**Six-axis industrial robot arm on a pedestal**

**Who needs it and why**
- We sell robots to integrators who equip body shops and press lines.
- They need an arm that handles heavy parts and spot-welding guns, and that also picks from dies and pallets below its own feet.

**Load and motion**
- Payload 210 kg, with its centre up to 300 mm off the tool flange's axis.
- Reach 3151 mm, from the base's turning axis to the wrist centre.
- Speeds of axes 1 to 6: 110, 90, 110, 130, 130 and 195 °/s.
- Base turns 180° each way, and each of the three wrist axes at least 180° each way.
- Tool flange gets at least 0.6 m below the robot's feet, in front of the pedestal.
- Returns to a taught point within 0.15 mm.

**Fits and connections**
- Tool flange to ISO 9409-1-160-6-M10.
- Floor plot: a circle of 2.0 m.
- Arm and pedestal together at most 3.2 t, the rating of a common shop crane.
- 400 V three-phase supply. The control cabinet is a separate product.
- One signal cable and two 10 mm air hoses for the tool, sheltered from snagging along the arm's long members.

**Environment and safety**
- Weld spatter, oil mist and hosing down: IP65.
- ISO 10218-1 applies.
- The arm holds its pose when power fails, and a fitter can free each axis at the arm.
- The base's end stop contains a run-on at full speed, load and reach.

**Volume and cost**
- 150 a year.
- Production cost of €55,000 without the cabinet.

---

## What the load asks of the floor

At full reach the moving links and the load weigh about 1610 kg, with their centre about 1.4 m ahead of axis 1. That tips the base with 1610 × 9.81 × 1.4 = 22 kN m. I double it for braking and size the pedestal for 45 kN m. The most loaded of sixteen anchors on a 1620 mm circle then sees 4 × 45 / (16 × 1.62) = 7 kN.

## Working below its own feet

A shoulder 400 mm ahead of axis 1 would lie 300 mm inside the edge of a 1400 mm pedestal, and the upper arm would strike that edge at about 130° from upright, so it could not fold down to pick close by. I put the shoulder 850 mm ahead, 150 mm outside the edge, and 485 mm above the feet. The price is a long, heavy column.

With the upper arm 95° from upright and the forearm pitched 60° down, the flange is 700 mm below the feet. The pedestal is 950 mm high, so 250 mm is left for the gripper.

## Keeping the forearm's moment off the shoulder

The plain layout puts the axis 3 drive at the elbow. Its motor and reducer, about 108 kg, would add 108 × 9.81 × 1.175 = 1.2 kN m to axis 2, which would also carry the forearm's own moment of about 5 kN m.

Instead both drives sit at the shoulder, face to face. One swings the 1175 mm upper arm. The other turns a 345 mm crank, and a rod carries its motion to an equal lever on the elbow housing. Axis 2 then feels everything beyond the elbow as a weight at the elbow pivot.

The linkage must stay clear of its flat position, so the forearm opens only 50° from square. The shoulder-to-wrist distance is then 2301 mm, and 850 + 2301 = 3151 mm. There the rod's lever has shrunk to 345 × cos 55° = 198 mm, and the forearm's 5.2 kN m with full load pulls it with 26 kN. A spherical roller bearing between crank and upper arm closes that pull inside the linkage instead of through the column.

## A wrist that lets the leads through

A slim wrist driven by nested shafts keeps its motors at the elbow, but the tool's leads must then hang outside. I choose three hollow reducers, with axes 5 and 6 driven from motors near the wrist. Those two motors weigh 9.4 kg each and cost axis 3 less than 0.2 kN m.

Axis 5 leans 60° from axis 4 and axis 6 leans 60° back, so the flange runs parallel to the forearm, 156 mm above its line. The leads bend gently, on 120 mm or more into axis 5.

Five leads pass axis 5. Gripped close to it they would twist too sharply, so they lie loose from the upper arm's clamp to a rubber grommet in the hub. With axes 4 and 5 both at 200° the twist is 400° over about 1.45 m from the elbow on, or 276°/m, against 360°/m for the cable type. The air hose that goes on through axis 6 can see 600° over about 1.7 m, or 353°/m, which is close to the limit. Its free length must be measured before release, and slack added if it is short.

## Six drives

Motors and cycloidal reducers are bought. At 150 a year, making our own would never meet the cost aim. Two motor sizes serve all axes, giving 38 and 10 N m. I allow 85% efficiency.

Axis 1 has a ratio of 173, so the motor gives 5.6 kN m and the reducer is rated for 4.9. Swinging carries about 10 kJ at full speed, an inertia of 5400 kg m², and the 12.25 kN m peak reaches full speed in 0.85 s.

Axis 2, with the upper arm level, holds (300 + 210) × 9.81 × 1.175 = 5.9 kN m, plus about 0.9 for arm and rod. That is 6.8 against a reducer rated for 7.0 and a motor giving 7.4 at 230:1.

Axis 3 holds 210 × 9.81 × 1.69 = 3.5 kN m with the load 300 mm off the flange's axis and the wrist turned to carry it farthest out, plus 1.7 for forearm and wrist. That is 6% more than the 4.9 of the next smaller reducer, so axis 3 has axis 2's size, rated for 7.0, at 185:1. It weighs 15 kg more and takes wider seats in column and crank. The motor gives 38 × 185 × 0.85 = 6.0 kN m, and the controller holds the peak to 12.25.

Axes 4, 5 and 6 need about 1.2, 0.85 and 0.62 kN m. Their motors give 1.36, 1.36 and 0.94, and their reducers carry 1.96, 1.18 and 1.18.

At the asked speeds the large motors turn at 3450 rpm at most, of 3600, and the small ones at 3610, of 4000. Spring brakes hold the arm: on axis 2, 60 × 230 = 13.8 kN m.

## A full turn with a solid stop

A fixed block and a dog, 30 and 32 mm thick at a radius of 285 mm, would cost 12° of the turn. So the dog pushes a sliding flap 36 mm along a guide, and at 181° the flap meets a steel cup that folds. At about 140 kN over 60 mm the cup takes 8.4 kJ, and friction in the guide was meant to take the rest of the 10. That leaves out the drive's own push, so the stop falls short, as the check below tells. The cup is replaced after a crash.

## Iron inboard, aluminium outboard

Base, turntable, column, upper arm, crank and elbow housing are ductile iron. The rod, gear cover, forearm, wrist housing and wrist body are A356, since the same walls in iron would weigh 2.6 times as much where weight costs torque.

All are sand cast. Dies for links this large cannot be paid back at 150 a year, and welded boxes would need many plates and long seams. Casting asks for draft, rounded seams and openings for the cores. Bearing and reducer seats are machined, and in the column, upper arm, crank and elbow housing those in line are finished in one holding. The screws that hold forearm, wrist housing and wrist body get hard washers on faced seats.

Gears are hobbed or milled in 16MnCr5 and case hardened. Pins are turned from 42CrMo4.

The pedestal is welded from S235 plate: a four-piece floor ring of 1750 mm, two rolled half shells, a 40 mm top and a gusset under each foot. Facing so large a weldment is costly, so shim packs bring the four feet into one plane within 0.1 mm.

## Harness, sealing and hand release

Fifteen leads enter through a box at the rear of the base and rise through a 60 mm bore on axis 1, which is free because motor 1 stands 144 mm to the rear. Nine run on inside the upper arm, and seven of those inside the forearm. A conduit guides them round the elbow, and short loops lie open at the wrist. One air hose and the signal cable end at a block on the wrist, and the second hose leaves through axis 6.

Lip seals, O-rings, a gasket and grommets close the joints. The gasket and grommets are of HNBR, since EPDM stands water but swells in the brief's oil mist.

On the connector plate, a key held on and one button per axis release a single brake. The buttons need 24 V from the cabinet, which a power cut takes away. So each arm comes with a 24 V battery pack of 2 A h, kept charged beside it, to free a pinned person. Its plug takes the place of the cabinet's in the signal socket, and it holds a large brake, at 1.2 A, open for 2 / 1.2 = 1.7 hours. A printed order to sling the arm first belongs at the buttons, since a loaded axis drops when its brake opens. It isn't in the model yet.

## Building and servicing it

The pedestal is shimmed first, then the base goes on. Its harness grommet, with the leads laid in, is pressed in from inside before the axis 1 reducer covers it, so changing it later means lifting that reducer out. Stop and column follow. Crank and rod join the upper arm on the bench. The arm is hung between the column's cheeks, and both shoulder reducers are pushed in from outside. Elbow housing and axis 4 follow, then forearm and wrist as one unit, then the rest of the harness and the covers.

The axis 5 pinion stays in its own bearings, so that motor lifts out through the forearm's open top after four screws.

## Check against the brief

- **Payload 210 kg:** not shown yet, even as a continuous hold. Axis 3 needs 5.2 of its motor's 6.0 kN m, which leaves 13% in hand, but axis 2 has 3%, on estimated masses. The links must be weighed and the reducer's rating confirmed; if the 3% is lost, axis 2 needs a larger reducer. The controller limits duty at long reach until it is measured.
- **Reach:** met, 3151 mm, but only with the forearm at the very end of its opening.
- **Speeds:** met by ratio and motor speed when lightly loaded. Lifting at 90 °/s with 6.8 kN m takes 10.7 / 0.85 = 12.6 kW from the axis 2 motor, more than the 8 kW it gives for long. Axis 3 likewise takes 11.7 kW of 8, and axis 4 takes 3.2 of 3. So full speed under full load is open: the motors' torque at speed and their heating over a work cycle have to be worked out, then tested, and may call for larger motors.
- **Turning ranges:** met, 180° at the base and 200° at each wrist axis.
- **Depth:** met, 0.70 m where 0.6 m is asked.
- **Repeatability, IP65, ISO 10218-1:** to be tested.
- **Flange:** met in bolt circle, threads, pilot, pin hole and rim. The tool flange's lip is 250 mm across where the standard has 200 mm, so a 200 mm step stands in front of it, which carries the load 8 mm further out.
- **400 V supply:** met, all six motors are 400 V types.
- **Floor plot:** met, 1.75 m in a circle of 2.0 m.
- **Mass:** met. The budget is 2625 kg. Summing the links gives nearer 2770 kg, still below the 3200 kg allowed.
- **Tool services:** met along upper arm and forearm. The leads' life in twist is to be tested.
- **Power failure and hand release:** met, holding by the brakes, and release in a power cut by the buttons and the battery pack.
- **Base end stop:** missed, since the flap runs partly out of its guide as the cup folds, and a drive that still pushes at peak torque adds 12.25 × 60 / 285 = 2.6 kJ. The cup must fold at 12.6 / 0.06 = 210 kN and the guide be longer; block, dog and pins have to be worked out for that force, then tested in a crash. The model has none of this yet, nor the thicker window rim that the column needs, as told below, and both hold up its release.
- **Cost:** not costed, so the €55,000 is unproven until drives, castings and machining are priced. Sand casting, bought drives, two motor sizes and shims instead of facing serve it.

Weak spots still open: the reducers of axes 2, 3 and 4 are slimmer than usual for their class, and their supplier must confirm the torque. With the rear buffer fully squeezed, the rod clears the stop by about 2 mm. Sand castings can vary by more, so the rod must be milled back there or the stop made lower. The wrist axes have no hard stops, so only the controller guards their leads, and the cabinet must give them a safety-rated limit too. The buffers of axes 2 and 3 stop only teaching speed, so a safety-rated limit in the cabinet, separate from the motion control, brakes both axes before they get there. It may slow the arm near full reach.

The gravest weak spot is in the column, which may see about 180 MPa beside a cable window at peak torque. A crack there would drop the arm, so the window's rim must be thickened as far as a fatigue calculation asks.

design.py (build123d, millimetres) builds the pieces and their assembly, and ends with product, the parts list, where each made piece names the folder of its shop programs. Its other words: bodies: what moves as one, the first standing still; joins: how the copies of a body hold; joints: a tree, each at 0 in the pose drawn; stops: copies that meet at the end of a range; loops: pins that close a linkage; couples: gears, screws, belts and cables; followers: pushed along until they touch; cables: drawn only; order: each copy with the way it comes from, and how far; show: about six seconds of the product at work; stands: false if it is held, hung or bolted down; mounted: what a wall, door or bench holds; pushed: stays until it is moved on; yearly: how many are made in a year; spec: the ratings, loads, sizes and flows of such a product; drives: what moves each axis; tools: tool points with their payload; tolerances: datums, sizes and fits that matter, by piece. Part 1 of 5:

FILE: design.py
"""Six-axis shelf robot with a parallelogram arm and a hollow offset wrist: 210 kg, 3151 mm, on its pedestal."""

import functools
import math
from typing import NamedTuple

from build123d import *


# ---------------------------------------------------------------- Axes
PEDESTAL_H = 950
SHOULDER_X, SHOULDER_Z = 850, 485
ARM_L = 1175
CRANK_L, CRANK_DIP = 345, 5
ELBOW_RISE, FOREARM_L = 250, 1170
WRIST_LEAN, WRIST_L, FLANGE_L = 30, 180, 215
FIT = 0.04  # comes off a spigot in a turned or H7 bore
MILL_FIT = 0.15  # the play of a pilot that carries no bearing and sets no gear
PRESS, LIGHT_PRESS = 0.03, 0.015  # interference of pins and roller bearings, and of ball bearings
EDGE_BREAK = 0.5  # the chamfer on cut edges that a hand meets

# ---------------------------------------------------------------- Pedestal
PEDESTAL_D, SHELL_T, TOP_T, EYE_BOLT_PCD = 1400, 15, 40, 1240
FLOOR_D, FLOOR_T, ANCHOR_PCD, ANCHOR_D, ANCHORS, SEGMENTS = 1750, 30, 1620, 38, 16, 4
FLOOR_BORE, MANHOLE_D = 1320, 400
GUSSET_L, GUSSET_H = 440, 400
FOOT_SHIM, FOOT_SHIM_PLAN = 2, (320, 448, -50, 50, 6)

# ---------------------------------------------------------------- Base, from its feet
BASE_R, BASE_H, BASE_WALL, BASE_SEAT_Z, BASE_LEDGE_Z = 322, 190, 16, 165, 128
FOOT_H, FOOT_BOLT_R, FOOT_BOLT_Y, FOOT_PIN_R = 50, 400, 28, 355
FOOT_PLAN = [(270, -140), (345, -72, 90), (452, -52, 30), (452, 52, 30), (345, 72, 90), (270, 140)]
ARCH_R, ARCH_H = 620, 20
RIM_LUG, RIM_LUG_H, RIM_LUG_ANGLES = (306, 316, -10, 10, 3), 9, [way * a for a in range(18, 145, 18) for way in (1, -1)]
BOX_X, BOX_FRONT, BOX_H, BOX_HALF, BOX_LEAN, BOX_DEPTH = -425, -255, 215, 165, 10, 62
BOX_TOP = (BOX_X + BOX_H * math.tan(math.radians(BOX_LEAN)), BOX_FRONT - 49, -BOX_HALF, BOX_HALF, 12)
PLATE_W, PLATE_H, PLATE_T, PLATE_RIM, GASKET_T, GASKET_SET = 300, 190, 4, 22, 4, 3.2
BASE_WINDOW, WINDOW_LIP, GROMMET_X, GROMMET_T, GROMMET_Z, CABLE_GRIP = (-126, 126, 26, 122, 14), 5, -330, 20, 68, 0.6
LEAD_ROW = {1: 1, 2: -1, 3: 0, 4: 1, 5: 0, 6: -1}  # where each axis has its leads in the harness
# Each lead's diameter, and the y and z of its own hole in the grommet
POWER_LEADS = {axis: (*((13, -93) if axis <= 3 else (11, -77)), GROMMET_Z + 17 * row) for axis, row in LEAD_ROW.items()}
ENCODER_LEADS = {axis: (8, 97 if axis <= 3 else 85, GROMMET_Z + 12 * row) for axis, row in LEAD_ROW.items()}
TOOL_LEAD, AIR_LEADS = (10, 72, GROMMET_Z), [(10, 112, 48), (10, -112, 48)]
SOCKET_SPOTS, SOCKET_HOLES, SOCKET_FLANGES = [(-85, -10), (85, -10)], (46, 58), (66, 76)  # signals, power
BUTTON_SPOTS, KEY_SPOT, KEY_DEPTH = [(x, 52) for x in range(-55, 56, 22)], (-84, 52), 22
AIR_SPOTS, AIR_STUD, AIR_BEND = [(-y, 52) for _, y, _ in AIR_LEADS], 20, 27
EARTH_X, EARTH_Z, EARTH_WASHER_T = -338, 147, 0.7
BOARD_W, BOARD_H, BOARD_T, BOARD_LIFT, BOARD_Y, BOARD_EDGE = 100, 80, 1.6, 10, -15, 5
BUTTON_HEADERS, SUPPLY_HEADER, BRAKE_HEADER = [(x, -30) for x in range(-30, 31, 12)], (-38, 8), (38, 8)
ZERO_SEAT = [(-24, -90), (20, -90), (20, 90), (-24, 90)]
DRAIN_ANGLE, DRAIN_Z, DRAIN_L, DRAIN_D, OIL_WAY_D, OIL_WAY_R = 115, 97, 85, 17, 10, 125  # the drain of axis 1, level with the floor of its oil room

# ---------------------------------------------------------------- Axis 1 stop
# The dog trails the flap along its block until, 1 degree past the range, the flap meets a crush cup.
# The cup folds at about 140 kN over 60 mm; with the guide's friction that takes the 10 kJ of full speed, load and reach. It is renewed after a crash
# Block and flap lie low and close to the turntable, so that the rod passes over them when the arm leans back; the dog reaches down to them
STOP_R, DOG_R, STOP_OVERRUN = 285, 300, 1
DOG_Z, DOG_L, DOG_H, DOG_W, DOG_FOOT, DOG_T, DOG_PIN_X = 360, 60, 91, 136, 30, 32, 14
DOG_HALF = [(DOG_W / 2, 0, 0), (DOG_W / 2, DOG_FOOT, 0), (DOG_T / 2, DOG_FOOT, 30), (DOG_T / 2, DOG_H, 5)]
CUP_D, CUP_WALL, CUP_L, CUP_FLOOR = 40, 4, 95, 6
STOP_L, STOP_H, STOP_FLOOR, STOP_END, GUIDE_Z, GUIDE_PLAY, TROUGH_R = 84, 50, 7, 16, 30, 0.3, 8.5
STOP_FOOT_L, STOP_FOOT_T, STOP_CORNER, STOP_PIN_Y, STOP_PITCH = 36, 23, 20, 113, 34
STOP_FOOT_X = -(STOP_L + STOP_FOOT_L) / 2
FLAP_W, FLAP_T, FLAP_UP, FLAP_SHOE, TONGUE_W, TONGUE_T = 44, 30, 50, 80, 7, 14
FLAP_HALF = [(FLAP_SHOE / 2, STOP_FLOOR + 1 - GUIDE_Z, 0), (FLAP_SHOE / 2, STOP_H - GUIDE_Z, 0), (FLAP_T / 2, STOP_H - GUIDE_Z, 8.5), (FLAP_T / 2, FLAP_UP, 3)]
DOG_SECTION, FLAP_SECTION = (half + [(-y, z, r) for y, z, r in half[::-1]] for half in (DOG_HALF, FLAP_HALF))
FLAP_TRAVEL = round((DOG_T + FLAP_T) / 2 + STOP_R * math.radians(STOP_OVERRUN))
TROUGH_HALF = FLAP_SHOE / 2 + FLAP_TRAVEL + CUP_L
STOP_W, GUIDE_HALF = 2 * (TROUGH_HALF + STOP_END), TROUGH_HALF - FLAP_SHOE - 10
STOP_PLAN = [(-STOP_L / 2, -STOP_W / 2, STOP_CORNER), (STOP_L / 2, -STOP_W / 2), (STOP_L / 2, STOP_W / 2), (-STOP_L / 2, STOP_W / 2, STOP_CORNER)]

# ---------------------------------------------------------------- Column, from the base's feet
NECK_Z, FLOOR_Z, FLOOR_TOP, MOTOR_1_Z, DISC_R, NECK_BORE = 215, 350, 385, 388, 255, 326
NECK_PROFILE = [(200, NECK_Z), (201, 250), (206, 256), (207, 284), (219, 300), (220.5, FLOOR_Z)]
BULGE_X, BULGE_R, BULGE_Z = -160, 76, 246  # the turntable swells over the pinion
COLUMN_WALL, NOTCH_D, SCREW_ROOM_R, HARNESS_Z = 11, 74, 207, 437
QUILL_D, QUILL_FLANGE, QUILL_LIP, QUILL_SEAT, QUILL_END = 102, 116, 11, 96, 100  # the sleeve for the bearing of the axis 1 pinion, from the motor's flange
# Cheek rows: x, inner y, outer y, foot y, bottom z, crease z, top z, radius of the top's outer edge
NEAR_CHEEK = [(-215, 128, 176, 160, 352, 450, 490, 10), (-180, 146, 210, 185, 352, 535, 580, 12), (-130, 172, 255, 215, 352, 600, 655, 14),
              (-40, 215, 325, 246, 352, 560, 748, 16), (70, 237, 385, 262, 352, 515, 812, 18), (200, 237, 394, 268, 353, 490, 846, 20),
              (320, 237, 390, 275, 356, 482, 843, 20), (500, 237, 370, 290, 364, 470, 795, 20), (680, 237, 348, 305, 356, 450, 730, 18),
              (850, 239, 330, 310, 312, 430, 668, 14)]
FAR_CHEEK = [(-215, 128, 200, 160, 352, 450, 490, 10), (-180, 140, 245, 185, 352, 535, 580, 12), (-130, 156, 296, 215, 352, 600, 655, 16),
             (-40, 178, 376, 246, 352, 565, 750, 24), (70, 182, 428, 262, 352, 525, 822, 36), (200, 182, 438, 268, 353, 495, 870, 50),
             (350, 182, 444, 275, 356, 475, 890, 60), (550, 182, 446, 280, 356, 455, 876, 70), (750, 182, 410, 276, 322, 440, 820, 70),
             (870, 183, 340, 262, 296, 430, 750, 50), (950, 184, 272, 240, 322, 420, 655, 25)]
NEAR_RING, FAR_RING = (197, 235, 327, 238), (200, 180, 280, 255)  # radius, inner y, outer y, radius of the scoop
REAR_WINDOW = [(-165, 398, 10), (-160, 512, 25), (-95, 505, 40), (-35, 398, 10)]
REAR_RECESS = [(-188, 392, 8), (-182, 520, 60), (-128, 606, 10), (-28, 552, 10), (40, 392, 8)]
NEAR_WINDOWS = [[(-128, 628, 8), (-30, 728, 200), (56, 778, 10), (212, 512, 10), (60, 542, 300)],
                [(66, 790, 8), (170, 816, 200), (246, 820, 16), (252, 516, 10), (228, 514, 10)],
                [(276, 812, 24), (345, 802, 50), (408, 660, 300), (428, 506, 24), (280, 512, 24)]]
FAR_WINDOWS = [[(-124, 636, 8), (-30, 730, 200), (56, 784, 10), (186, 560, 10), (60, 572, 300)],
               [(68, 794, 8), (170, 818, 200), (268, 826, 24), (318, 540, 16), (218, 536, 16)],
               [(300, 836, 40), (412, 830, 85), (502, 640, 400), (520, 478, 45), (352, 520, 70)]]
NEAR_VENT = [(190, 434, 6), (246, 434, 6), (190, 492, 6)]
NEAR_ROOM = [(62, 372), (-6, 542), (56, 526), (110, 490), (250, 494), (446, 488), (426, 665), (365, 830), (660, 760), (730, 742), (730, 655), (689, 616), (641, 535), (641, 372)]
FAR_ROOM = [(62, 372), (-18, 572), (60, 556), (180, 544), (212, 520), (340, 505), (540, 458), (518, 645), (425, 842), (425, 900), (830, 900), (830, 690), (720, 665), (640, 566), (640, 372)]
INNER_WALL = {1: 24, -1: 18}  # of the far and the near cheek
CORE_HOLE = [(548, 470, 38), (624, 470, 38), (624, 590, 38), (548, 590, 38)]
# The cross rib rises to the top of the far cheek's lower box, and goes on through it as a bulkhead with a window for the leads
RIB_X, CROSS_RIB = (212, 244), [(-112, 370), (200, 370), (200, 522), (120, 522, 150), (-56, 484, 30), (-112, 420, 10)]
RIB_WINDOWS = [(-40, 40, 410, 462, 20), (222, 284, 412, 472, 28)]
CABLE_IN = {1: [(138, 410, 20), (204, 410, 20), (204, 476, 20), (138, 476, 20)], -1: [(52, 411, 14), (110, 411, 14), (110, 447, 14), (52, 447, 14)]}
ROD_LANE, ROD_LANE_HALF = [(300, 270), (450, 270), (450, 900), (-360, 900), (-74, 570, 200), (10, 490, 200)], 50  # the rod sweeps it when the arm leans back and squeezes its buffer
NEAR_CABLE_OUT, FAR_CABLE_OUT = [(466, 408, 20), (532, 404, 20), (532, 460, 20), (466, 464, 20)], [(566, 386, 16), (626, 386, 16), (626, 428, 16), (566, 428, 16)]
HORN, HORN_Y = [(700, 345), (785, 235, 8), (812, 235, 6), (812, 300)], (140, 215)
ARM_STOPS = [[(610, 605), (596, 516, 6), (668, 492, 6), (680, 547)], [(813, 238), (813, 312), (765, 322, 6), (765, 270, 6), (787, 238)]]
LIFT_LUG_X, LIFT_LUG_Y, LIFT_LUG_Z, GAUGE_X = (0, 305), {1: 384, -1: 340}, 403, 1084
RING_BOSS, RING_BOSS_Y, FAR_LUG_Y, LUG_FIXTURE = (866, 695), 292, (188, 262), (991, 639)
LEDGE_Z, CHEEK_RIB_AT, CHEEK_RIB_LEAN, CHEEK_RIB = (374, 387), (236, 0, 382), -28, [(292, 0), (374, 0), (430, 128), (414, 128), (350, 78)]
FAR_LUG, NEAR_BROW = [(925, 655), (1004, 598), (1020, 640, 10), (1020, 698, 6), (925, 698)], [(60, 796), (150, 826), (150, 836), (60, 828, 5)]

# ---------------------------------------------------------------- Upper arm, from axis 2
ARM_HALF, ARM_FOOT_R, ARM_HEAD_R, ARM_SEAT_Y, ARM_EDGE = 115, 150, 75, 130, 14
ARM_WALL, ARM_CLAMP_X = 10, -5.5
ARM_THROAT, ARM_WINDOW_Y = [(-102, -20), (118, -20), (160, 260, 300)], 96  # the walls thicken toward the open foot
# The arm's near wall runs on a journal of the crank, so that the rod's pull closes between the two and passes by the column
ARM_BOSS_R, ARM_BOSS_Y, JOURNAL_SHOULDER, JOURNAL_COLLAR, JOURNAL_L = 95, 142, 32, 94, 48
ARM_SIDE = [(-135, -20), (140, -20), (168, 110, 300), (176, 560, 4000), (126, 1003, 60), (68, ARM_L), (-72, ARM_L), (-80, 620, 4000), (-112, 250, 1000)]
ARM_PANEL = [(-55, 330, 30), (110, 330, 30), (118, 600, 2000), (72, 1050, 30), (-35, 1050, 30)]
ARM_LUG_Y, ARM_LUG_Z, ARM_LUG_HALF, ARM_STOP_Y = 176, 215, 20, 121
BUFFER, LARGE_BUFFER, BUFFER_PLATE = (56, 40, 25), (80, 55, 40), 4
CRANK_STOP, CRANK_STOP_LEAN, CRANK_STOP_RIB = (-50, 342), 20, [(-58, -16), (-58, 32), (-138, 32)]

# ---------------------------------------------------------------- Crank and rod
ROD_Y, EYE_R, EYE_HALF, FORK_SEAT, FORK_IN, FORK_OUT, ROD_HALF = -172, 51, 25, 26.5, 28, 43, 23
CRANK_R, CRANK_SEAT_Y = 145, -177
FORK_BOSS = 43  # the spacer's seat, faced through the pin's larger bore
ROD_SIDE = [(-46, 0), (46, 0), (-13, 290, 400), (-13, 760, 2500), (48, ARM_L), (-48, ARM_L), (-148, 660, 700), (-148, 370, 500)]
ROD_FORK = [(-48, -12), (48, 10), (-10, 290, 400), (-10, 490), (-143, 725), (-151, 640, 500), (-151, 370, 500)]
ROD_ROOM = [(-70, -70), (70, -70), (70, 260), (-26, 260, 10), (-26, 440, 10), (-135, 630, 8), (-135, 375, 400), (-56, 70), (-70, 70)]

# ---------------------------------------------------------------- Elbow housing, from axis 4 above the elbow pivot
DRUM_R, DRUM_BACK, DRUM_WALL, REDUCER_4_X = 160, -60, 16, 102
ELBOW_FORK_IN, ELBOW_NEAR, ELBOW_FAR, ELBOW_EYE_R, ELBOW_BEARING_Y = 120, 215, 205, 77, 165
LEVER_SIDE = [(-374, -241), (-318, -320), (-285, -305, 60), (-150, -274, 300), (-50, -290), (66, -250), (66, 40, 20), (-72, 46, 40), (-190, -98, 500)]
LEVER_ROOM = [(-420, -350), (-84, -350), (-84, -20, 10), (-178, -114, 300), (-310, -214), (-420, -214)]
LEVER_HOLES = [(-157, -134), (-117, -100)]  # for a clip of the user's hoses
ELBOW_POCKETS = [[(-100, -138, 6), (52, -146, 14), (52, -72, 26)], [(-45, -42, 6), (52, -42, 16), (52, 16, 20), (-25, 6, 6)]]
LEG_RIBS, MARK_LUG = [((184, -196), (184, -52)), ((184, -150), (128, -98))], (14, 12)  # the lugs show the zero of axes 4 and 6: wide, high
SHELF_X, SHELF_Y, SHELF_Z, PAD_Z, PAD_Y = -54, 280, 183, 203, 90
MOTOR_4_DIP, MOTOR_4_X, COVER_T = 20, -185, 22
GEAR_ROOM_X, GEAR_ROOM, GEAR_RIM = 26, (100, 74, 52), 26
SPOUT_R, SPOUT_X, HOSE_D, HOSE_X, HOSE_BEND, HOSE_ARC = 80, -205, 92, -150, 130, 115

# ---------------------------------------------------------------- Forearm and wrist, from the same point
FOREARM_X, FOREARM_FLANGE_R, FOREARM_FLANGE_T, WRIST_X, OUTPUT_D = 122, 145, 20, 895, 304
FOREARM_WALL, FOREARM_PILOT, END_WALL = 11, 180, 16
SEAT_RISE = 2  # the washers lie on faced bosses
# Rows: x, half width, bottom z, top z, corner radius below, corner radius above
TUBE_ROWS = [(135, 100, -102, 98, 96, 96), (300, 99, -105, 96, 94, 94), (450, 100, -115, 95, 88, 94), (570, 103, -135, 94, 78, 96), (700, 105, -137, 94, 76, 98), (WRIST_X, 108, -138, 94, 75, 100)]
BAY_ROWS = [(568, 62, -20, 90, 20, 40), (596, 98, -40, 101, 20, 45), (WRIST_X, 107, -40, 130, 20, 62)]
WRIST_SECTION = (108, -138, 130, 75, 62)
BAY_X, BAY_HALF, BAY_CORNER = 606, 68, 30
BAY_BROW = [(BAY_X, 76), (660, 76, 80), (800, 115), (BAY_X, 115)]  # inside, the bay's thick brow runs out along its rims
# A floor under the motor closes the section that the bay opens; its rear edge sweeps back into the walls
BAY_FLOOR, BAY_FLOOR_T = [(680, -70, 30), (625, -115), (866, -115), (866, 115), (625, 115), (680, 70, 30)], 12
# The wrist's screws: a straight driver reaches the top pair through cored holes, and the others through the forearm's open root
WRIST_TOP, WRIST_LOWER, DRIVER_D = (80, 66), [(80, 0), (42, -66)], 14
CABLE_WAY_HALF, CABLE_WAY_Z, BAY_DRAIN_X = 27, -96, 860
SIDE_WINDOW = [(700, -12, 20), (870, -12, 24), (870, 66, 30), (700, 32, 20)]
BAND_X, BAND_L, BAND_W, BAND_R, BAND_ANGLE = 415, 300, 40, 102, 21  # the flat band along each side
SCOOP_X, SCOOP_Y = (612, 725), (105, 93)  # it sinks from the forearm's side to the window
SCOOP = [(SCOOP_X[0], -10), (SCOOP_X[1], -10), (SCOOP_X[1], 34)]
TILT_R, TILT_BOTTOM, TILT_TOP = 137, -65, 77
TILT_FLOOR, TILT_BOSS, TILT_BORE, TILT_WALL = -55, -45, 194, 16
HATCH_X, HATCH_L, HATCH_W, HATCH_Z, HATCH_T = 1110, 212, 140, -146, 3
MOTOR_5_RISE = 30
HUB_SEAT, HUB_R = 78, 134
HUB_TOP, HUB_D, HUB_SPIGOT = 103, 220, 160
# The diameters of the five leads that pass axis 5: tool cable, first air hose, encoder 6, second air hose, motor 6. They lie loosely in a ring, which opens toward the hub's grommet
WRIST_LEADS, SLIDING_LEAD = [TOOL_LEAD[0], AIR_LEADS[0][0], ENCODER_LEADS[6][0], AIR_LEADS[1][0], POWER_LEADS[6][0]], 3
LEAD_PITCH, LOOSE_RING, GROMMET_RING, LEAD_PLAY, GROMMET_PRESS = 360 / len(WRIST_LEADS), 10, 16, 1.5, 2
TWIST_BEND = 120  # over ten diameters of the thickest lead, so that twist runs on through the bend
BODY_FOOT, BODY_FLANGE, BODY_R, MOTOR_6_X = 92, 12, 137, 30
BODY_SCREW_R, BODY_SCREWS = 122, (90, 115, 132, -132, -115, -90)
BODY_DRAIN_X = 160  # its plugs keep a wall to the run-out behind the reducer's pilot
BODY_SPOT = (18, 1.5)  # the spot faces under their washers
BODY_INNER_SCREWS = (-28, 0, 28)  # driven through the empty seat of the axis 6 reducer
TOOL_L, TOOL_D, TOOL_LIP, TOOL_BODY, RING_D = 59, 250, 10, 190, 300
TOOL_PCD, TOOL_PILOT, TOOL_RIM, TOOL_STEP = 160, 100, 200, 8  # ISO 9409-1-160-6-M10, on a step in front of the lip
RING_FLAT, RING_PLATES, RING_PLUGS = 146, (25, 72, 135), (-100, -140)


class Plug(NamedTuple):
    thread: float
    pitch: float
    nut: float
    length: float


class Motor(NamedTuple):
    square: float
    stator: float
    brake: float
    length: float
    flange: float
    pilot: float
    pcd: float
    screw: int
    shaft: float
    shaft_l: float
    rotor: float
    key: tuple  # DIN 6885: width, height, length, depth in the shaft
    plug: Plug
    plug_y: float  # of the power socket; the encoder's lies opposite


class Reducer(NamedTuple):
    flange: float
    pcd: float
    pilot: float
    carrier: float
    bolt_r: float
    planet_r: float


class Bearing(NamedTuple):
    bore: float
    outside: float
    width: float


class Circlip(NamedTuple):
    seat: float
    groove: float
    thickness: float
    slot: float
    width: float


class Gear(NamedTuple):
    module: float
    teeth: int
    width: float


# ---------------------------------------------------------------- Drives
M40_PLUG, M23_PLUG, M17_PLUG, PLUG_LIFT = Plug(40, 1.5, 46, 78), Plug(23, 1, 27, 56), Plug(17, 1, 22, 56), 27
LARGE = Motor(190, 245, 300, 355, 18, 180, 215, 12, 32, 58, 100, (10, 8, 40, 5), M40_PLUG, -22)
SMALL = Motor(130, 135, 172, 200, 12, 110, 145, 8, 24, 40, 68, (8, 7, 28, 4), M23_PLUG, 21)
SHOULDER_2 = SHOULDER_3 = Reducer(360, 335, 305, 270, 116, 48)
CASE_START, CASE_SEAT, CASE_BACK, CASE_END, ADAPTER_RIM, ADAPTER_FACE, INPUT_D = 24, 95, 125, 137, 150, 162, 48  # from the output face
HOLLOW_4, HOLLOW_6 = Reducer(284, 262, 238, 212, 68, 28), Reducer(250, 228, 205, 180, 63, 22)
HOLLOW_FRONT, HOLLOW_FLANGE, HOLLOW_SEAT, HOLLOW_END, HOLLOW_WHEEL, SLEEVE_D, SLEEVE_FLANGE, TUBE_D = 6, 24, 50, 70, 82, 76, 102, 60  # from the output face
SWIVEL = Reducer(600, 550, 500, 396, 180, 48)
SWIVEL_BOTTOM, SWIVEL_FLANGE, SWIVEL_WHEEL, SWIVEL_SLEEVE, SWIVEL_TUBE = 80, 30, 232, 100, 70
WHEEL_1, PINION_1 = Gear(3, 78, 30), Gear(3, 18, 34)
WHEEL, PINION_4, IDLER, PINION_6 = Gear(2, 78, 20), Gear(2, 18, 24), Gear(2, 66, 20), Gear(2, 26, 24)
BEVEL_WHEEL, BEVEL_PINION, BEVEL_SHIFT = Gear(3.5, 52, 20), Gear(3.5, 12, 20), 0.35
BEVEL_BACK, BEVEL_HEAD, BEVEL_NECK, BEVEL_JOURNAL = 87, 119, 131, 137  # from the cones' apex
BACKLASH, WHEEL_WEB, BEVEL_RUN_OUT = 0.1, 12, 8
RATIO_1, RATIO_2, RATIO_3, RATIO_HOLLOW = 40, 230, 185, 37
ROD_BEARING, ELBOW_BEARING, QUILL_BEARING = Bearing(35, 62, 18), Bearing(70, 110, 25), Bearing(55, 90, 18)
IDLER_BEARING, NOSE_BEARING, BEVEL_BEARING = Bearing(20, 47, 14), Bearing(15, 32, 9), Bearing(45, 75, 16)
SHOULDER_BEARING, TAIL_BEARING = Bearing(80, 140, 40), Bearing(40, 90, 23)
JOURNAL_CLIP, TAIL_CLIP, TUNNEL_CLIP = Circlip(80, 76.5, 2.5, 2.65, 7.4), Circlip(40, 37.5, 1.75, 1.85, 4.4), Circlip(90, 93.5, 3, 3.15, 7.6)  # DIN 471 and DIN 472
# The bevel pinion stays in the wrist on two bearings, and its motor's keyed shaft plugs into it, so that the motor lifts out through the forearm's bay.
TAIL_AT, TUNNEL_D, PINION_6_SEAT = 14, 81, 94  # from the motors' flanges
ROD_SEAL, ELBOW_SEAL, TUBE_SEAL = Bearing(45, 62, 5), Bearing(85, 105, 12), Bearing(TUBE_D, 80, 10)
SWIVEL_SEAL, TILT_SEAL = Bearing(SWIVEL_TUBE, 90, 10), Bearing(HUB_D, 260, 12)
TUBE_COLLAR, TUBE_COLLAR_L = 84, 10
SHIM, PIN_SHIM = 0.5, 1  # packs that are made up at assembly, to set backlash and preload
CORD, GROOVE_W, GROOVE_H = 3, 4, 2.4  # O-rings
CORD_LEAD, LIP_LEAD = (1, 3), (2, 5)  # height and length of the slopes that O-rings and seal lips slide over
PITCH = {3: 0.5, 4: 0.7, 5: 0.8, 6: 1, 8: 1.25, 10: 1.5, 12: 1.75, 16: 2, 20: 2.5}
CLEARANCE = {3: 3.2, 4: 4.5, 5: 5.5, 6: 6.6, 8: 9, 10: 11, 12: 13.5, 16: 17.5, 20: 22}
HEAD = {3: 5.5, 4: 7, 5: 8.5, 6: 10, 8: 13, 10: 16, 12: 18, 16: 24, 20: 30}  # ISO 4762
HEX_KEY = {3: 2.5, 4: 3, 5: 4, 6: 5, 8: 6, 10: 8, 12: 10, 16: 14, 20: 17}
WASHER = {8: (8.4, 16, 1.6), 10: (10.5, 20, 2), 12: (13, 24, 2.5)}  # ISO 7089
# Screws that bear on or go into the A356 castings are tightened to 30 N m (M8), 60 N m (M10) and 110 N m (M12); their washers then press with 200 MPa at most.
DOWEL_D, DOWEL_SLIP, DOWEL_L, FIXTURE_D = 8, 8.03, 20, 7
DOWEL_FLOAT = 0.5  # the second dowel of a pair has so much room toward the first and away from it
PIN_D, PIN_SLIP, PIN_L = 20, 20.1, 40  # the hardened pins under the base and in the axis 1 stop
GAUGE_D, GAUGE_DEPTH, SPOT_FACE = 6, 8, 2
CUT = Mode.SUBTRACT


# ================================================================ Places
def polar(r, angle):
    return r * math.cos(math.radians(angle)), r * math.sin(math.radians(angle))


def circle_of(pcd, count, start=0.0):
    return [polar(pcd / 2, start + 360 * k / count) for k in range(count)]


def along_x(y=0.0, z=0.0):
    return Plane((0, y, z), (0, 1, 0), (1, 0, 0))


def along_y(x=0.0, z=0.0, way=1):
    return Plane((x, 0, z), (0, 0, -1), (0, way, 0))


def along_z(x=0.0, y=0.0):
    return Plane((x, y, 0), (1, 0, 0), (0, 0, 1))


def on(frame, plane):
    """A plane that is given in a frame, as it lies in the product."""
    return Plane(frame.location * plane.location)


def within(frame, plane):
    return Plane(frame.location.inverse() * plane.location)


def moved(plane, x=0.0, y=0.0, z=0.0, turn=0.0):
    return Plane(plane.location * Location((x, y, z), (0, 0, turn)))


def flipped(plane):
    return Plane(plane.origin, plane.x_dir, -plane.z_dir)


def radial(plane, r, angle, z):
    """On the rim about a plane's axis, facing out, with x along the axis."""
    return on(moved(plane, turn=angle), Plane((r, 0, z), (0, 0, 1), (1, 0, 0)))


def centres(a, b):
    return a.module * (a.teeth + b.teeth) / 2


CRANK_X, CRANK_Z = polar(CRANK_L, 180 + CRANK_DIP)
AXIS_6_X, AXIS_6_Z = polar(WRIST_L, 90 - WRIST_LEAN)
IDLER_AT = polar(centres(WHEEL, IDLER), -MOTOR_4_DIP)
MOTOR_4_AT = polar(centres(WHEEL, IDLER) + centres(IDLER, PINION_4), -MOTOR_4_DIP)
MOTOR_1_X, MOTOR_6_Z = -centres(WHEEL_1, PINION_1), AXIS_6_Z + centres(WHEEL, PINION_6)
REDUCER_6_X = AXIS_6_X + FLANGE_L - TOOL_L
APEX = MOTOR_5_RISE / math.cos(math.radians(WRIST_LEAN))
SHAFT_ANGLE = math.radians(90 - WRIST_LEAN)
PINION_CONE = math.atan2(math.sin(SHAFT_ANGLE), BEVEL_WHEEL.teeth / BEVEL_PINION.teeth + math.cos(SHAFT_ANGLE))
WHEEL_CONE = SHAFT_ANGLE - PINION_CONE
CONE_L = BEVEL_PINION.module * BEVEL_PINION.teeth / 2 / math.sin(PINION_CONE)
APEX_X = FOREARM_L + MOTOR_5_RISE * math.tan(math.radians(WRIST_LEAN))
BEVEL_SEAT, BEVEL_MOTOR = APEX - HUB_SEAT + HOLLOW_WHEEL + SHIM, APEX_X - WRIST_X  # from the cones' apex

BASE = Plane.XY.offset(PEDESTAL_H)
DECK = BASE.offset(-FOOT_SHIM)
SHOULDER = moved(BASE, SHOULDER_X, 0, SHOULDER_Z)
ELBOW = moved(SHOULDER, z=ARM_L + ELBOW_RISE)
WRIST = moved(ELBOW, FOREARM_L)
AXIS_5 = Plane(WRIST.location * Rot(0, WRIST_LEAN, 0))
CRANK = on(SHOULDER, Plane.XZ.offset(-ROD_Y))
ROD = moved(CRANK, CRANK_X, CRANK_Z)
ROD_PIVOTS = [ROD, moved(ROD, y=ARM_L)]
ELBOW_SIDES = [on(SHOULDER, along_y(0, ARM_L, way)) for way in (-1, 1)]
REDUCER_2, REDUCER_3 = on(SHOULDER, along_y()).offset(ARM_SEAT_Y), on(SHOULDER, along_y(way=-1)).offset(-CRANK_SEAT_Y)
REDUCER_4 = on(ELBOW, Plane((REDUCER_4_X, 0, 0), (0, *polar(1, -MOTOR_4_DIP)), (-1, 0, 0)))
REDUCER_6 = on(WRIST, Plane((REDUCER_6_X, 0, AXIS_6_Z), (0, 0, 1), (-1, 0, 0)))
REDUCER_5 = flipped(AXIS_5.offset(HUB_SEAT))
HOLLOWS = {4: (REDUCER_4, HOLLOW_4), 5: (REDUCER_5, HOLLOW_6), 6: (REDUCER_6, HOLLOW_6)}
SLEEVES = [moved(REDUCER_4, turn=180 / WHEEL.teeth), REDUCER_6]
IDLER_AXIS = moved(REDUCER_4, centres(WHEEL, IDLER), 0, REDUCER_4_X - GEAR_ROOM_X)
BEVEL_AXIS = on(ELBOW, Plane((APEX_X, 0, MOTOR_5_RISE), (0, 0, 1), (1, 0, 0)))
MOTOR_1 = moved(BASE, MOTOR_1_X, 0, MOTOR_1_Z, -90)
MOTOR_2, MOTOR_3 = REDUCER_2.offset(ADAPTER_FACE), REDUCER_3.offset(ADAPTER_FACE)
MOTOR_4 = on(ELBOW, Plane((MOTOR_4_X, *MOTOR_4_AT), (0, 0, -1), (-1, 0, 0)))
MOTOR_5 = on(ELBOW, Plane((WRIST_X, 0, MOTOR_5_RISE), (0, 0, 1), (-1, 0, 0)))
MOTOR_6 = on(WRIST, Plane((MOTOR_6_X, 0, MOTOR_6_Z), (0, -1, 0), (-1, 0, 0)))
LARGE_MOTORS, SMALL_MOTORS = [MOTOR_1, MOTOR_2, MOTOR_3], [MOTOR_4, MOTOR_5, MOTOR_6]
MOTORS = [(p, LARGE) for p in LARGE_MOTORS] + [(p, SMALL) for p in SMALL_MOTORS]
POWER_PLUGS, ENCODER_PLUGS = ([flipped(moved(p, m.square / 2 + PLUG_LIFT, way * m.plug_y, m.brake - 28)) for p, m in MOTORS] for way in (1, -1))
BOX_FACE = moved(on(BASE, Plane((BOX_X, 0, 0), (0, -1, 0), (-polar(1, BOX_LEAN)[0], 0, polar(1, BOX_LEAN)[1]))), y=115)
PANEL = BOX_FACE.offset(GASKET_SET)
SOCKETS = [moved(PANEL, x, y, PLATE_T) for x, y in SOCKET_SPOTS]
EARTH = on(BASE, Plane((EARTH_X, 0, EARTH_Z), (0, -1, 0), (-1, 0, 0)))
BOARD = flipped(moved(PANEL, y=BOARD_Y, z=-BOARD_LIFT))
STOP = moved(BASE, -STOP_R, 0, BOX_H)
FLAP = on(STOP, along_x(0, GUIDE_Z))
CUPS = [on(STOP, along_y(0, GUIDE_Z, way)).offset(TROUGH_HALF) for way in (-1, 1)]
DOG = flipped(moved(BASE, DOG_R, 0, DOG_Z))
ZERO_BLOCK = radial(BASE, BASE_R + 4, 0, BASE_H - 12)
DRAIN = radial(BASE, SWIVEL.pilot / 2 - FIT, DRAIN_ANGLE, DRAIN_Z).offset(-SPOT_FACE)
HATCH = flipped(moved(ELBOW, HATCH_X, 0, HATCH_Z))
LARGE_BUFFERS = [on(SHOULDER, Plane((way * ARM_LUG_HALF, (ARM_STOP_Y + ARM_LUG_Y) / 2, ARM_LUG_Z), (0, 0, 1), (way, 0, 0))) for way in (1, -1)]
BUFFERS = [on(SHOULDER, Plane(Location((CRANK_STOP[0], -143, CRANK_STOP[1]), (0, -90 - CRANK_STOP_LEAN, 0))))]
# The rod's bridge meets this one 4 degrees past the full reach
CRANK_FLANK = 180 + CRANK_DIP - math.degrees(math.acos((CRANK_R - EYE_R) / CRANK_L))
BUFFERS.append(moved(radial(CRANK, CRANK_R - 2, CRANK_FLANK, 0), y=-85, turn=90))
# The buffers of axes 2 and 3 hold the drives' peak torque and a run at teaching speed; from full speed a safety-rated limit, separate from the motion control, brakes each axis before it meets them.
RING_MIDDLE = (4 + TOOL_LIP - TOOL_L) / 2
RING_PADS = [radial(REDUCER_6, RING_FLAT, -a, RING_MIDDLE) for a in RING_PLATES]
OUTLET = radial(REDUCER_6, RING_FLAT, 180, RING_MIDDLE)
CLAMP = on(BASE, Plane((610, -345, 385), (1, 0, 0), (0, -1, 0)))
SERVICE = moved(WRIST, 125, -30, MOTOR_6_Z + 70)
OIL_PLUGS = {"Axis 2 adapter": [moved(MOTOR_2, x) for x in (-118, 118)], "Axis 3 adapter": [moved(MOTOR_3, x) for x in (-118, 118)],
             "Column": [moved(BASE, 60, 110, MOTOR_1_Z)], "Elbow housing": [moved(ELBOW, -10, 0, DRUM_R + 4)],
             "Wrist housing": [radial(AXIS_5, TILT_R + 26, 0, w) for w in (-36, 0)],
             "Flange ring": [radial(REDUCER_6, RING_FLAT, -a, RING_MIDDLE) for a in RING_PLUGS], "Drain pipe": [DRAIN.offset(DRAIN_L)]}
PINIONS, SET_SCREW_Z = {1: "Axis 1 pinion", 4: "Axis 4 pinion", 6: "Axis 6 pinion", 2: "Axis 2 input gear", 3: "Axis 3 input gear"}, -22
SET_SCREWS = [radial(p, m.shaft / 2 + m.key[1] - m.key[3] + 6, 0, SET_SCREW_Z) for p, m in (MOTORS[axis - 1] for axis in PINIONS)]
HOSE_LOCK = radial(on(ELBOW, along_x()), HOSE_D / 2 + 28, -90, HOSE_X + 16)
# Nine leads, 36 across, are clamped on the column and in the upper arm. The forearm's clamp only guides: five leads, 31 across, slide and turn in its smooth liner
HARNESS_CLAMPS = [moved(BASE, 356, 1, HARNESS_Z), on(SHOULDER, Plane((ARM_CLAMP_X, 1, ARM_L - 190), (0, 0, 1), (1, 0, 0))), moved(ELBOW, 655, 0, -67)]
CLAMP_STUD, HARNESS_GRIP, GUIDE_BORE = 69, 34, 42
SHAFT_LOCK_Y, SHAFT_BORE, DOG_POINT = 85, 40, (8.5, 6)  # the set screws' points stand in holes of the elbow shaft
SHAFT_LOCKS = [flipped(on(SHOULDER, along_x(way * SHAFT_LOCK_Y, ARM_L))).offset(ELBOW_BEARING.bore / 2 + 30 - DOG_POINT[1]) for way in (1, -1)]


# ================================================================ Screws and holes
class Hole(NamedTuple):
    """It runs from its mouth against the plane's z. Kinds: drill, ream, tap (blind), tap through."""

    mouth: Plane
    d: float
    depth: float
    kind: str = "drill"
    sunk: tuple = (0, 0)
    fine: float = 0

    @property
    def pitch(self):
        return self.fine or PITCH[self.d]


class Screws(NamedTuple):
    """A pattern of cap screws. The plane is the tapped face, and the heads bear one grip above it."""

    size: int
    length: int
    grip: float
    planes: list
    spots: list
    sunk: float = 0
    washer: float = 0  # its thickness, which is part of the grip

    def seats(self):
        return [moved(p, x, y, self.grip) for p in self.planes for x, y in self.spots]

    def clear(self, k=0, start=0.0, end=None):
        top = self.grip + self.sunk - self.washer if end is None else end
        sunk = (HEAD[self.size] + (2 if self.size > 6 else 1), self.sunk) if self.sunk and end is None else (0, 0)
        return [Hole(moved(self.planes[k], x, y, top), CLEARANCE[self.size], top - start, sunk=sunk) for x, y in self.spots]

    def tapped(self, k=0, through=0.0):
        depth = through or math.ceil(self.length - self.grip + 2 * PITCH[self.size])
        return [Hole(moved(self.planes[k], x, y), self.size, depth, "tap through" if through else "tap") for x, y in self.spots]


def corners(x, y):
    return [(x, y), (-x, y), (-x, -y), (x, -y)]


def on_washers(size, length, flange, planes, spots):
    return Screws(size, length, flange + WASHER[size][2], planes, spots, washer=WASHER[size][2])


def between_planets(r):
    return [polar(r, 60 + 120 * k + a) for k in range(3) for a in (-24, -8, 8, 24)]


COVER_FACE = moved(REDUCER_4, z=REDUCER_4_X - DRUM_BACK)
WRIST_FACE = on(ELBOW, Plane((WRIST_X, 0, 0), (0, -1, 0), (-1, 0, 0)))
SCREWS = {
    "Foot screw": Screws(20, 65, 30 + FOOT_SHIM, [DECK], [polar(math.hypot(FOOT_BOLT_R, y), a + math.degrees(math.atan2(y, FOOT_BOLT_R))) for a in range(45, 360, 90) for y in (-FOOT_BOLT_Y, FOOT_BOLT_Y)], FOOT_H - 30),
    "Axis 1 case screw": Screws(16, 60, SWIVEL_FLANGE, [BASE.offset(BASE_SEAT_Z)], circle_of(SWIVEL.pcd, 20, 9)),
    "Axis 1 tube screw": Screws(6, 16, 6, [flipped(BASE.offset(SWIVEL_BOTTOM))], circle_of(124, 4, 45)),
    "Axis 1 wheel screw": Screws(8, 40, WHEEL_1.width, [BASE.offset(SWIVEL_WHEEL)], circle_of(122, 6)),
    "Column screw": Screws(16, 200, FLOOR_TOP - 2 - NECK_Z, [BASE.offset(NECK_Z)], [polar(SWIVEL.bolt_r, a) for a in range(-135, 136, 15)], 2),
    "Large motor screw": Screws(12, 30, LARGE.flange, LARGE_MOTORS, circle_of(LARGE.pcd, 4, 45)),
    "Arm screw": Screws(16, 120, 92, [REDUCER_2], between_planets(SHOULDER_2.bolt_r), 20),
    "Crank screw": Screws(16, 120, 92, [REDUCER_3], between_planets(SHOULDER_3.bolt_r), 20),
    "Axis 2 ring screw": Screws(12, 65, 42, [REDUCER_2.offset(CASE_SEAT)], circle_of(SHOULDER_2.pcd, 24, 7.5), 13),
    "Axis 3 ring screw": Screws(12, 65, 42, [REDUCER_3.offset(CASE_SEAT)], circle_of(SHOULDER_3.pcd, 24, 7.5), 13),
    "Elbow cap screw": Screws(6, 16, 6, [ELBOW_SIDES[0].offset(ELBOW_NEAR + 3), ELBOW_SIDES[1].offset(ELBOW_FAR + 3)], circle_of(132, 4, 45)),
    **{f"Axis {axis} case screw": Screws(10, 40 if axis == 4 else 45, HOLLOW_SEAT - HOLLOW_FLANGE, [flipped(p.offset(HOLLOW_SEAT))], circle_of(size.pcd, 12, 15)) for axis, (p, size) in HOLLOWS.items()},
    "Wrist wheel screw": Screws(5, 20, WHEEL_WEB, [p.offset(HOLLOW_WHEEL) for p in SLEEVES], circle_of(90, 6), WHEEL.width - WHEEL_WEB),
    **{f"Axis {axis} output screw": Screws(12, 45, 25, [flipped(p)], circle_of(2 * size.bolt_r, 8, 22.5)) for axis, (p, size) in HOLLOWS.items()},
    "Gear cover screw": Screws(8, 30, 13, [COVER_FACE], [(x, y * s) for x, y in ((-104, 44), (-30, 109), (65, 102), (140, 88)) for s in (1, -1)] + [(299, -26), (254, 71)], COVER_T - 13),
    "Small motor screw": Screws(8, 30, SMALL.flange, [MOTOR_4, MOTOR_6, MOTOR_5], circle_of(SMALL.pcd, 4, 45)),
    "Forearm screw": on_washers(10, 45, FOREARM_FLANGE_T + SEAT_RISE, [on(ELBOW, along_x()).offset(FOREARM_X)], circle_of(250, 16, 11.25)),
    "Wrist screw": on_washers(12, 45, END_WALL + SEAT_RISE, [WRIST_FACE], [(y * s, z) for y, z in (WRIST_TOP, *WRIST_LOWER) for s in (1, -1)]),
    "Bevel wheel screw": Screws(5, 20, WHEEL_WEB, [REDUCER_5.offset(HOLLOW_WHEEL)], circle_of(90, 6)),
    "Wrist body screw": on_washers(8, 25, BODY_FLANGE - BODY_SPOT[1], [AXIS_5.offset(BODY_FOOT)], [polar(BODY_SCREW_R, a) for a in BODY_INNER_SCREWS + BODY_SCREWS]),
    "Hatch screw": Screws(5, 12, HATCH_T, [HATCH], corners(72, 59)),
    "Flange ring screw": Screws(6, 16, 10, [REDUCER_6.offset(TOOL_LIP - TOOL_L)], circle_of(224, 4, 45), TOOL_L - TOOL_LIP - 6),
    "Blanking plate screw": Screws(4, 10, 2, RING_PADS, [(0, -18), (0, 18)]),
    "Panel screw": Screws(6, 16, PLATE_T + GASKET_SET, [BOX_FACE], corners(140, 85) + [(0, 85), (0, -85)]),
    "Socket screw": Screws(4, 10, 5, [PANEL.offset(PLATE_T)], [(x + u, y + v) for (x, y), side in zip(SOCKET_SPOTS, SOCKET_FLANGES) for u, v in corners(side / 2 - 6, side / 2 - 6)]),
    "Board screw": Screws(3, 6, BOARD_T, [BOARD], corners(BOARD_W / 2 - BOARD_EDGE, BOARD_H / 2 - BOARD_EDGE)),
    "Stop block screw": Screws(12, 30, 10, [STOP], [(STOP_FOOT_X, way * STOP_PIN_Y + y) for way in (1, -1) for y in (STOP_PITCH, -STOP_PITCH)], STOP_FOOT_T - 10),
    "Crush cup screw": Screws(6, 25, STOP_END, CUPS, [(0, 0)]),
    "Dog screw": Screws(12, 45, MOTOR_1_Z - DOG_Z, [flipped(DOG)], corners(16, DOG_W / 2 - 14)),
    "Zero block screw": Screws(8, 30, 16, [ZERO_BLOCK], [(-8, -45), (-8, 45)], 9),
    "Buffer screw": Screws(6, 12, BUFFER_PLATE, BUFFERS, [(-15, 0), (15, 0)], BUFFER[2] - BUFFER_PLATE),
    "Large buffer screw": Screws(6, 12, BUFFER_PLATE, LARGE_BUFFERS, [(-25, 0), (25, 0)], LARGE_BUFFER[2] - BUFFER_PLATE),
    "Earth screw": Screws(6, 16, 2.2, [EARTH], [(0, 0)]),
    "Clamp screw": Screws(6, 35, 26, [CLAMP, SERVICE], [(0, 0)]),
}
DOWELS = [moved(COVER_FACE, 20, 110), moved(COVER_FACE, 105, -95), moved(WRIST_FACE, 86, -45), moved(WRIST_FACE, -86, 36), moved(AXIS_5, 0, 95, BODY_FOOT)]
# Two pins centre the base on the pedestal; two under the stop block and two in the dog take the blow of the axis 1 stop
PINS = [*(moved(DECK, x, y) for x, y in circle_of(2 * FOOT_PIN_R, 2, 45)), *(moved(STOP, STOP_FOOT_X, way * STOP_PIN_Y) for way in (1, -1)), *(moved(flipped(DOG), way * DOG_PIN_X) for way in (1, -1))]
S = SCREWS


def plug_holes(piece, depth):
    return [Hole(p, 12, depth, "tap through", fine=1.5) for p in OIL_PLUGS[piece]]


def dowel_holes(planes, d=DOWEL_D):
    return [Hole(p, d, DOWEL_L / 2 + 1, "ream") for p in planes]


def pin_holes(planes, d=PIN_D - PRESS):
    return [Hole(p, d, PIN_L / 2 + 1, "ream") for p in planes]


def fixture_holes(plane, spots, top, depth):  # they hold a casting down while it is milled
    return [Hole(moved(plane, x, y, top), FIXTURE_D, depth) for x, y in spots]


def clamp_hole(k):
    return [Hole(flipped(HARNESS_CLAMPS[k]).offset(CLAMP_STUD + 0.5), 8, 13, "tap through")]


def pinion_holes(k, hub):
    frame, m = MOTORS[k]
    return frame, [Hole(radial(frame, hub / 2, 0, SET_SCREW_Z), 6, (hub - m.shaft) / 2 + 1, "tap through")]


TOOL_FACE = flipped(REDUCER_6.offset(-TOOL_L - TOOL_STEP))
HUB_LARGE, HUB_SMALL, BASE_FIXTURE = 52, 44, circle_of(866, 4, 45)

# Seats of the flush taper plugs that drain the gear rooms, fill that of axis 6 and show the level in that of axis 1
DRAINS = {"Turntable": [Hole(radial(BASE, NECK_PROFILE[1][0], 150, NECK_Z + 27), 12, 39, "tap through", fine=1.5)],
          "Elbow housing": [Hole(radial(on(ELBOW, along_x(*MOTOR_4_AT)), GEAR_ROOM[2] + 22, -70, -6), 12, 15, "tap through", fine=1.5)],
          "Wrist body": [Hole(radial(on(WRIST, along_x(0, AXIS_6_Z)), BODY_R - 6, a, BODY_DRAIN_X), 12, 42, "tap through", fine=1.5) for a in (30, -30)],
          "Upper arm": [Hole(flipped(moved(REDUCER_2, 0, y, -34)), 12, 28, "tap through", fine=1.5) for y in (55, -55)],
          "Crank": [Hole(flipped(moved(CRANK, 0, y, -EYE_HALF)), 12, EYE_HALF + 1, "tap through", fine=1.5) for y in (60, -60)]}
# Each axis is at its zero when the two pins of its setting gauge enter these holes, one on each side of the joint.
# The zero block has the other hole of axis 1, and the tool flange's pin hole is that of axis 6
GAUGE_SEATS = {"Column": [on(BASE, along_x(0, FLOOR_TOP)).offset(404), on(BASE, along_x(231, SHOULDER_Z + 18)).offset(GAUGE_X), on(SHOULDER, along_x(-252)).offset(NEAR_RING[0])],
               "Upper arm": [on(SHOULDER, along_x(ARM_HALF, 18)).offset(ARM_FOOT_R - 2)],
               "Crank": [radial(CRANK, CRANK_R, 0, -10)],
               "Elbow housing": [moved(ELBOW, 72, 0, DRUM_R)],
               "Output flange": [moved(ELBOW, 110, 0, OUTPUT_D / 2)],
               "Wrist housing": [radial(AXIS_5, TILT_R, 60, 15)],
               "Tilt hub": [radial(AXIS_5, HUB_R, 60, (HUB_SEAT + BODY_FOOT) / 2)],
               "Wrist body": [radial(on(WRIST, along_x(0, AXIS_6_Z)), BODY_R - 1, 0, 178)]}
# Each piece's frame, and its holes as they lie in the product
DRILLED = {
    "Pedestal top": (DECK, S["Foot screw"].tapped(through=TOP_T) + pin_holes(PINS[:2]) + [Hole(moved(DECK, x, y), 20, TOP_T, "tap through") for x, y in circle_of(EYE_BOLT_PCD, 4, 30)]),
    "Base": (BASE, S["Foot screw"].clear(start=FOOT_SHIM) + S["Axis 1 case screw"].tapped(through=BASE_SEAT_Z - BASE_LEDGE_Z) + S["Panel screw"].tapped() + S["Stop block screw"].tapped() + S["Zero block screw"].tapped() + S["Earth screw"].tapped()
             + pin_holes(map(flipped, PINS[:2]), PIN_SLIP) + pin_holes(PINS[2:4]) + fixture_holes(BASE, BASE_FIXTURE, FOOT_H, FOOT_H) + [Hole(radial(BASE, BASE_R, DRAIN_ANGLE, DRAIN_Z), DRAIN_D + 3, BASE_WALL + 6)]),
    "Connector plate": (PANEL, S["Panel screw"].clear(start=GASKET_SET) + S["Socket screw"].tapped(0, PLATE_T)
                        + [Hole(moved(PANEL, x, y, PLATE_T), 12, PLATE_T, "tap through", fine=1) for x, y in BUTTON_SPOTS + AIR_SPOTS] + [Hole(moved(PANEL, *KEY_SPOT, PLATE_T), 16, PLATE_T, "tap through", fine=1)]
                        + [Hole(moved(PANEL, x, y + BOARD_Y, PLATE_T), 3, PLATE_T, "tap through") for x, y in S["Board screw"].spots]),
    "Panel gasket": (BOX_FACE, S["Panel screw"].clear(end=GASKET_T)),
    "Brake board": (BOARD, S["Board screw"].clear()),
    "Socket": (SOCKETS[0], S["Socket screw"].clear()[:4]),
    "Power socket": (SOCKETS[1], S["Socket screw"].clear()[4:]),
    "Stop block": (STOP, S["Stop block screw"].clear() + [Hole(p.offset(STOP_FOOT_T), PIN_SLIP, STOP_FOOT_T, "ream") for p in PINS[2:4]] + S["Crush cup screw"].clear(0) + S["Crush cup screw"].clear(1)),
    "Crush cup": (CUPS[0], S["Crush cup screw"].tapped(through=CUP_FLOOR)),
    "Stop dog": (DOG, S["Dog screw"].tapped(through=DOG_FOOT) + pin_holes(PINS[4:])),
    "Zero block": (ZERO_BLOCK, S["Zero block screw"].clear() + [Hole(moved(ZERO_BLOCK, 22, 0, 25), GAUGE_D, 25, "ream")]),
    "Buffer": (BUFFERS[0], S["Buffer screw"].clear()),
    "Large buffer": (LARGE_BUFFERS[0], S["Large buffer screw"].clear()),
    "Axis 1 reducer case": (BASE, S["Axis 1 case screw"].clear() + [Hole(DRAIN.offset(SPOT_FACE), DRAIN_D + 1, SPOT_FACE), Hole(DRAIN, 12, 13, "tap", fine=1.5), Hole(DRAIN, OIL_WAY_D - 1, (SWIVEL.pilot - SWIVEL.carrier) / 2)]),
    "Axis 1 reducer carrier": (BASE, S["Column screw"].tapped() + S["Axis 1 tube screw"].tapped()),
    "Axis 1 centre gear": (BASE, S["Axis 1 wheel screw"].tapped(through=11)),
    "Tube flange": (BASE, S["Axis 1 tube screw"].clear()),
    "Axis 1 wheel": (BASE.offset(SWIVEL_WHEEL), S["Axis 1 wheel screw"].clear()),
    "Axis 1 pinion": pinion_holes(0, HUB_LARGE),
    "Turntable": (BASE, S["Column screw"].clear(end=FLOOR_Z - NECK_Z) + DRAINS["Turntable"]),
    "Column": (BASE, S["Column screw"].clear(start=FLOOR_Z - NECK_Z) + S["Large motor screw"].tapped() + S["Dog screw"].clear() + [Hole(flipped(p), PIN_SLIP, MOTOR_1_Z - DOG_Z, "ream") for p in PINS[4:]] + S["Clamp screw"].tapped()
               + S["Axis 2 ring screw"].tapped(through=ARM_SEAT_Y + CASE_SEAT - FAR_RING[1]) + S["Axis 3 ring screw"].tapped(through=CASE_SEAT - CRANK_SEAT_Y - NEAR_RING[1])
               + [Hole(HARNESS_CLAMPS[0].offset(FLOOR_TOP - HARNESS_Z), 8, 24, "tap through")] + plug_holes("Column", MOTOR_1_Z - FLOOR_Z) + [Hole(on(BASE, along_y(x, LIFT_LUG_Z, way)).offset(LIFT_LUG_Y[way]), 16, 28, "tap") for x in LIFT_LUG_X for way in (1, -1)]
               + [Hole(on(BASE, along_y(*RING_BOSS, -1)).offset(RING_BOSS_Y), 10, 18, "tap")]
               + fixture_holes(BASE, [(x, y) for x in (275, 315, 355) for y in (150, 120, 90, -100)], FLOOR_TOP, 24) + fixture_holes(on(BASE, Plane.XZ), [(753, 292), (739, 306)], -HORN_Y[0], HORN_Y[1] - HORN_Y[0])
               + fixture_holes(on(BASE, Plane.XZ), [(1068, 499), (1068, 517)], -200, 62) + fixture_holes(on(BASE, Plane.XZ), [(-10, 801), (10, 801), LUG_FIXTURE], 290, 45)
               + fixture_holes(on(BASE, Plane.XZ), [LUG_FIXTURE], -FAR_LUG_Y[0], FAR_LUG_Y[1] - FAR_LUG_Y[0])),
    "Large motor stator": (MOTOR_1, S["Large motor screw"].clear()),
    "Small motor stator": (MOTOR_4, S["Small motor screw"].clear()),
    "Axis 2 reducer case": (REDUCER_2, S["Axis 2 ring screw"].clear(end=CASE_BACK - CASE_SEAT)),
    "Axis 3 reducer case": (REDUCER_3, S["Axis 3 ring screw"].clear(end=CASE_BACK - CASE_SEAT)),
    "Axis 2 reducer carrier": (REDUCER_2, S["Arm screw"].clear()),
    "Axis 3 reducer carrier": (REDUCER_3, S["Crank screw"].clear()),
    "Axis 2 adapter": (REDUCER_2, S["Axis 2 ring screw"].clear(start=CASE_BACK - CASE_SEAT) + S["Large motor screw"].tapped(1) + plug_holes("Axis 2 adapter", ADAPTER_FACE - CASE_END - 1)),
    "Axis 3 adapter": (REDUCER_3, S["Axis 3 ring screw"].clear(start=CASE_BACK - CASE_SEAT) + S["Large motor screw"].tapped(2) + plug_holes("Axis 3 adapter", ADAPTER_FACE - CASE_END - 1)),
    "Upper arm": (SHOULDER, S["Arm screw"].tapped(through=34) + S["Buffer screw"].tapped(0) + S["Large buffer screw"].tapped(0) + S["Large buffer screw"].tapped(1) + [Hole(p.offset(16), 12, 42, "tap through") for p in SHAFT_LOCKS]
                  + clamp_hole(1) + DRAINS["Upper arm"] + [h for side in ELBOW_SIDES for h in fixture_holes(side, [(48, 36), (48, -36)], ARM_HALF, ARM_HALF - 55)]),
    "Crank": (CRANK, S["Crank screw"].tapped(through=30) + S["Buffer screw"].tapped(1) + DRAINS["Crank"] + fixture_holes(CRANK, [polar(r, 180 + CRANK_DIP) for r in (185, 255)], 10, 20)),
    "Elbow shaft": (ELBOW_SIDES[0], [Hole(p.offset(DOG_POINT[1] - 30), DOG_POINT[0] + 0.1, (ELBOW_BEARING.bore - SHAFT_BORE) / 2 + 1) for p in SHAFT_LOCKS]),
    "Rod pin": (ROD, [Hole(flipped(ROD).offset(FORK_OUT - PIN_SHIM), 10, 20, "tap")]),
    "Domed cap": (S["Elbow cap screw"].planes[0], S["Elbow cap screw"].clear(0)),
    "Flat cap": (S["Elbow cap screw"].planes[1], S["Elbow cap screw"].clear(1)),
    "Elbow housing": (ELBOW, S["Elbow cap screw"].tapped(0) + S["Elbow cap screw"].tapped(1) + S["Axis 4 case screw"].tapped() + S["Gear cover screw"].tapped()
                      + dowel_holes(DOWELS[:2]) + plug_holes("Elbow housing", DRUM_WALL + 5) + DRAINS["Elbow housing"]
                      + [Hole(on(ELBOW, along_y(x, PAD_Z - z, way)).offset(PAD_Y + 20), 6, 12, "tap") for x in (6, 34, 62) for z in (14, 36) for way in (1, -1)]
                      + [Hole(on(ELBOW, along_y(x, z, -1)).offset(ELBOW_NEAR), 8, ELBOW_NEAR + ROD_Y - FORK_IN, "tap through") for x, z in LEVER_HOLES]
                      + fixture_holes(on(ELBOW, along_x()), [(100, -155), (-100, -155)], 64, 16)
                      + fixture_holes(on(ELBOW, along_x()), [(255, 50), (255, 115), (185, 150)], SHELF_X + 12, 12)),
    "Gear cover": (ELBOW, S["Gear cover screw"].clear() + S["Small motor screw"].tapped() + dowel_holes([flipped(DOWELS[0])], DOWEL_SLIP) + [Hole(HOSE_LOCK.offset(8), 12, 37, "tap through")]),
    **{f"Axis {axis} reducer case": (p, S[f"Axis {axis} case screw"].clear()) for axis, (p, _) in HOLLOWS.items()},
    **{f"Axis {axis} reducer carrier": (p, S[f"Axis {axis} output screw"].tapped()) for axis, (p, _) in HOLLOWS.items()},
    **{f"Axis {axis} centre gear": (SLEEVES[0], S["Wrist wheel screw"].tapped(through=10)) for axis in HOLLOWS},
    "Wrist wheel": (SLEEVES[0].offset(HOLLOW_WHEEL), S["Wrist wheel screw"].clear()),
    "Axis 2 input gear": pinion_holes(1, HUB_LARGE),
    "Axis 3 input gear": pinion_holes(2, HUB_LARGE),
    "Axis 4 pinion": pinion_holes(3, HUB_SMALL),
    "Axis 6 pinion": pinion_holes(5, HUB_SMALL),
    "Output flange": (REDUCER_4, S["Axis 4 output screw"].clear() + S["Forearm screw"].tapped(through=FOREARM_X - REDUCER_4_X + 4)),
    "Forearm": (ELBOW, S["Forearm screw"].clear() + [h._replace(mouth=flipped(h.mouth.offset(-h.depth))) for h in S["Wrist screw"].clear()] + [Hole(flipped(DOWELS[2]), DOWEL_SLIP, END_WALL, "ream")] + clamp_hole(2)
                + [Hole(flipped(moved(ELBOW, BAY_DRAIN_X, 0, WRIST_SECTION[1] - 3)), 8, FOREARM_WALL + 6)]),
    "Wrist housing": (ELBOW, S["Wrist screw"].tapped() + S["Small motor screw"].tapped(2) + S["Axis 5 case screw"].tapped() + S["Hatch screw"].tapped() + dowel_holes(DOWELS[2:4])
                      + [h._replace(depth=14, kind="tap") for h in plug_holes("Wrist housing", 0)] + [Hole(p, 8, 68) for p in OIL_PLUGS["Wrist housing"]]),
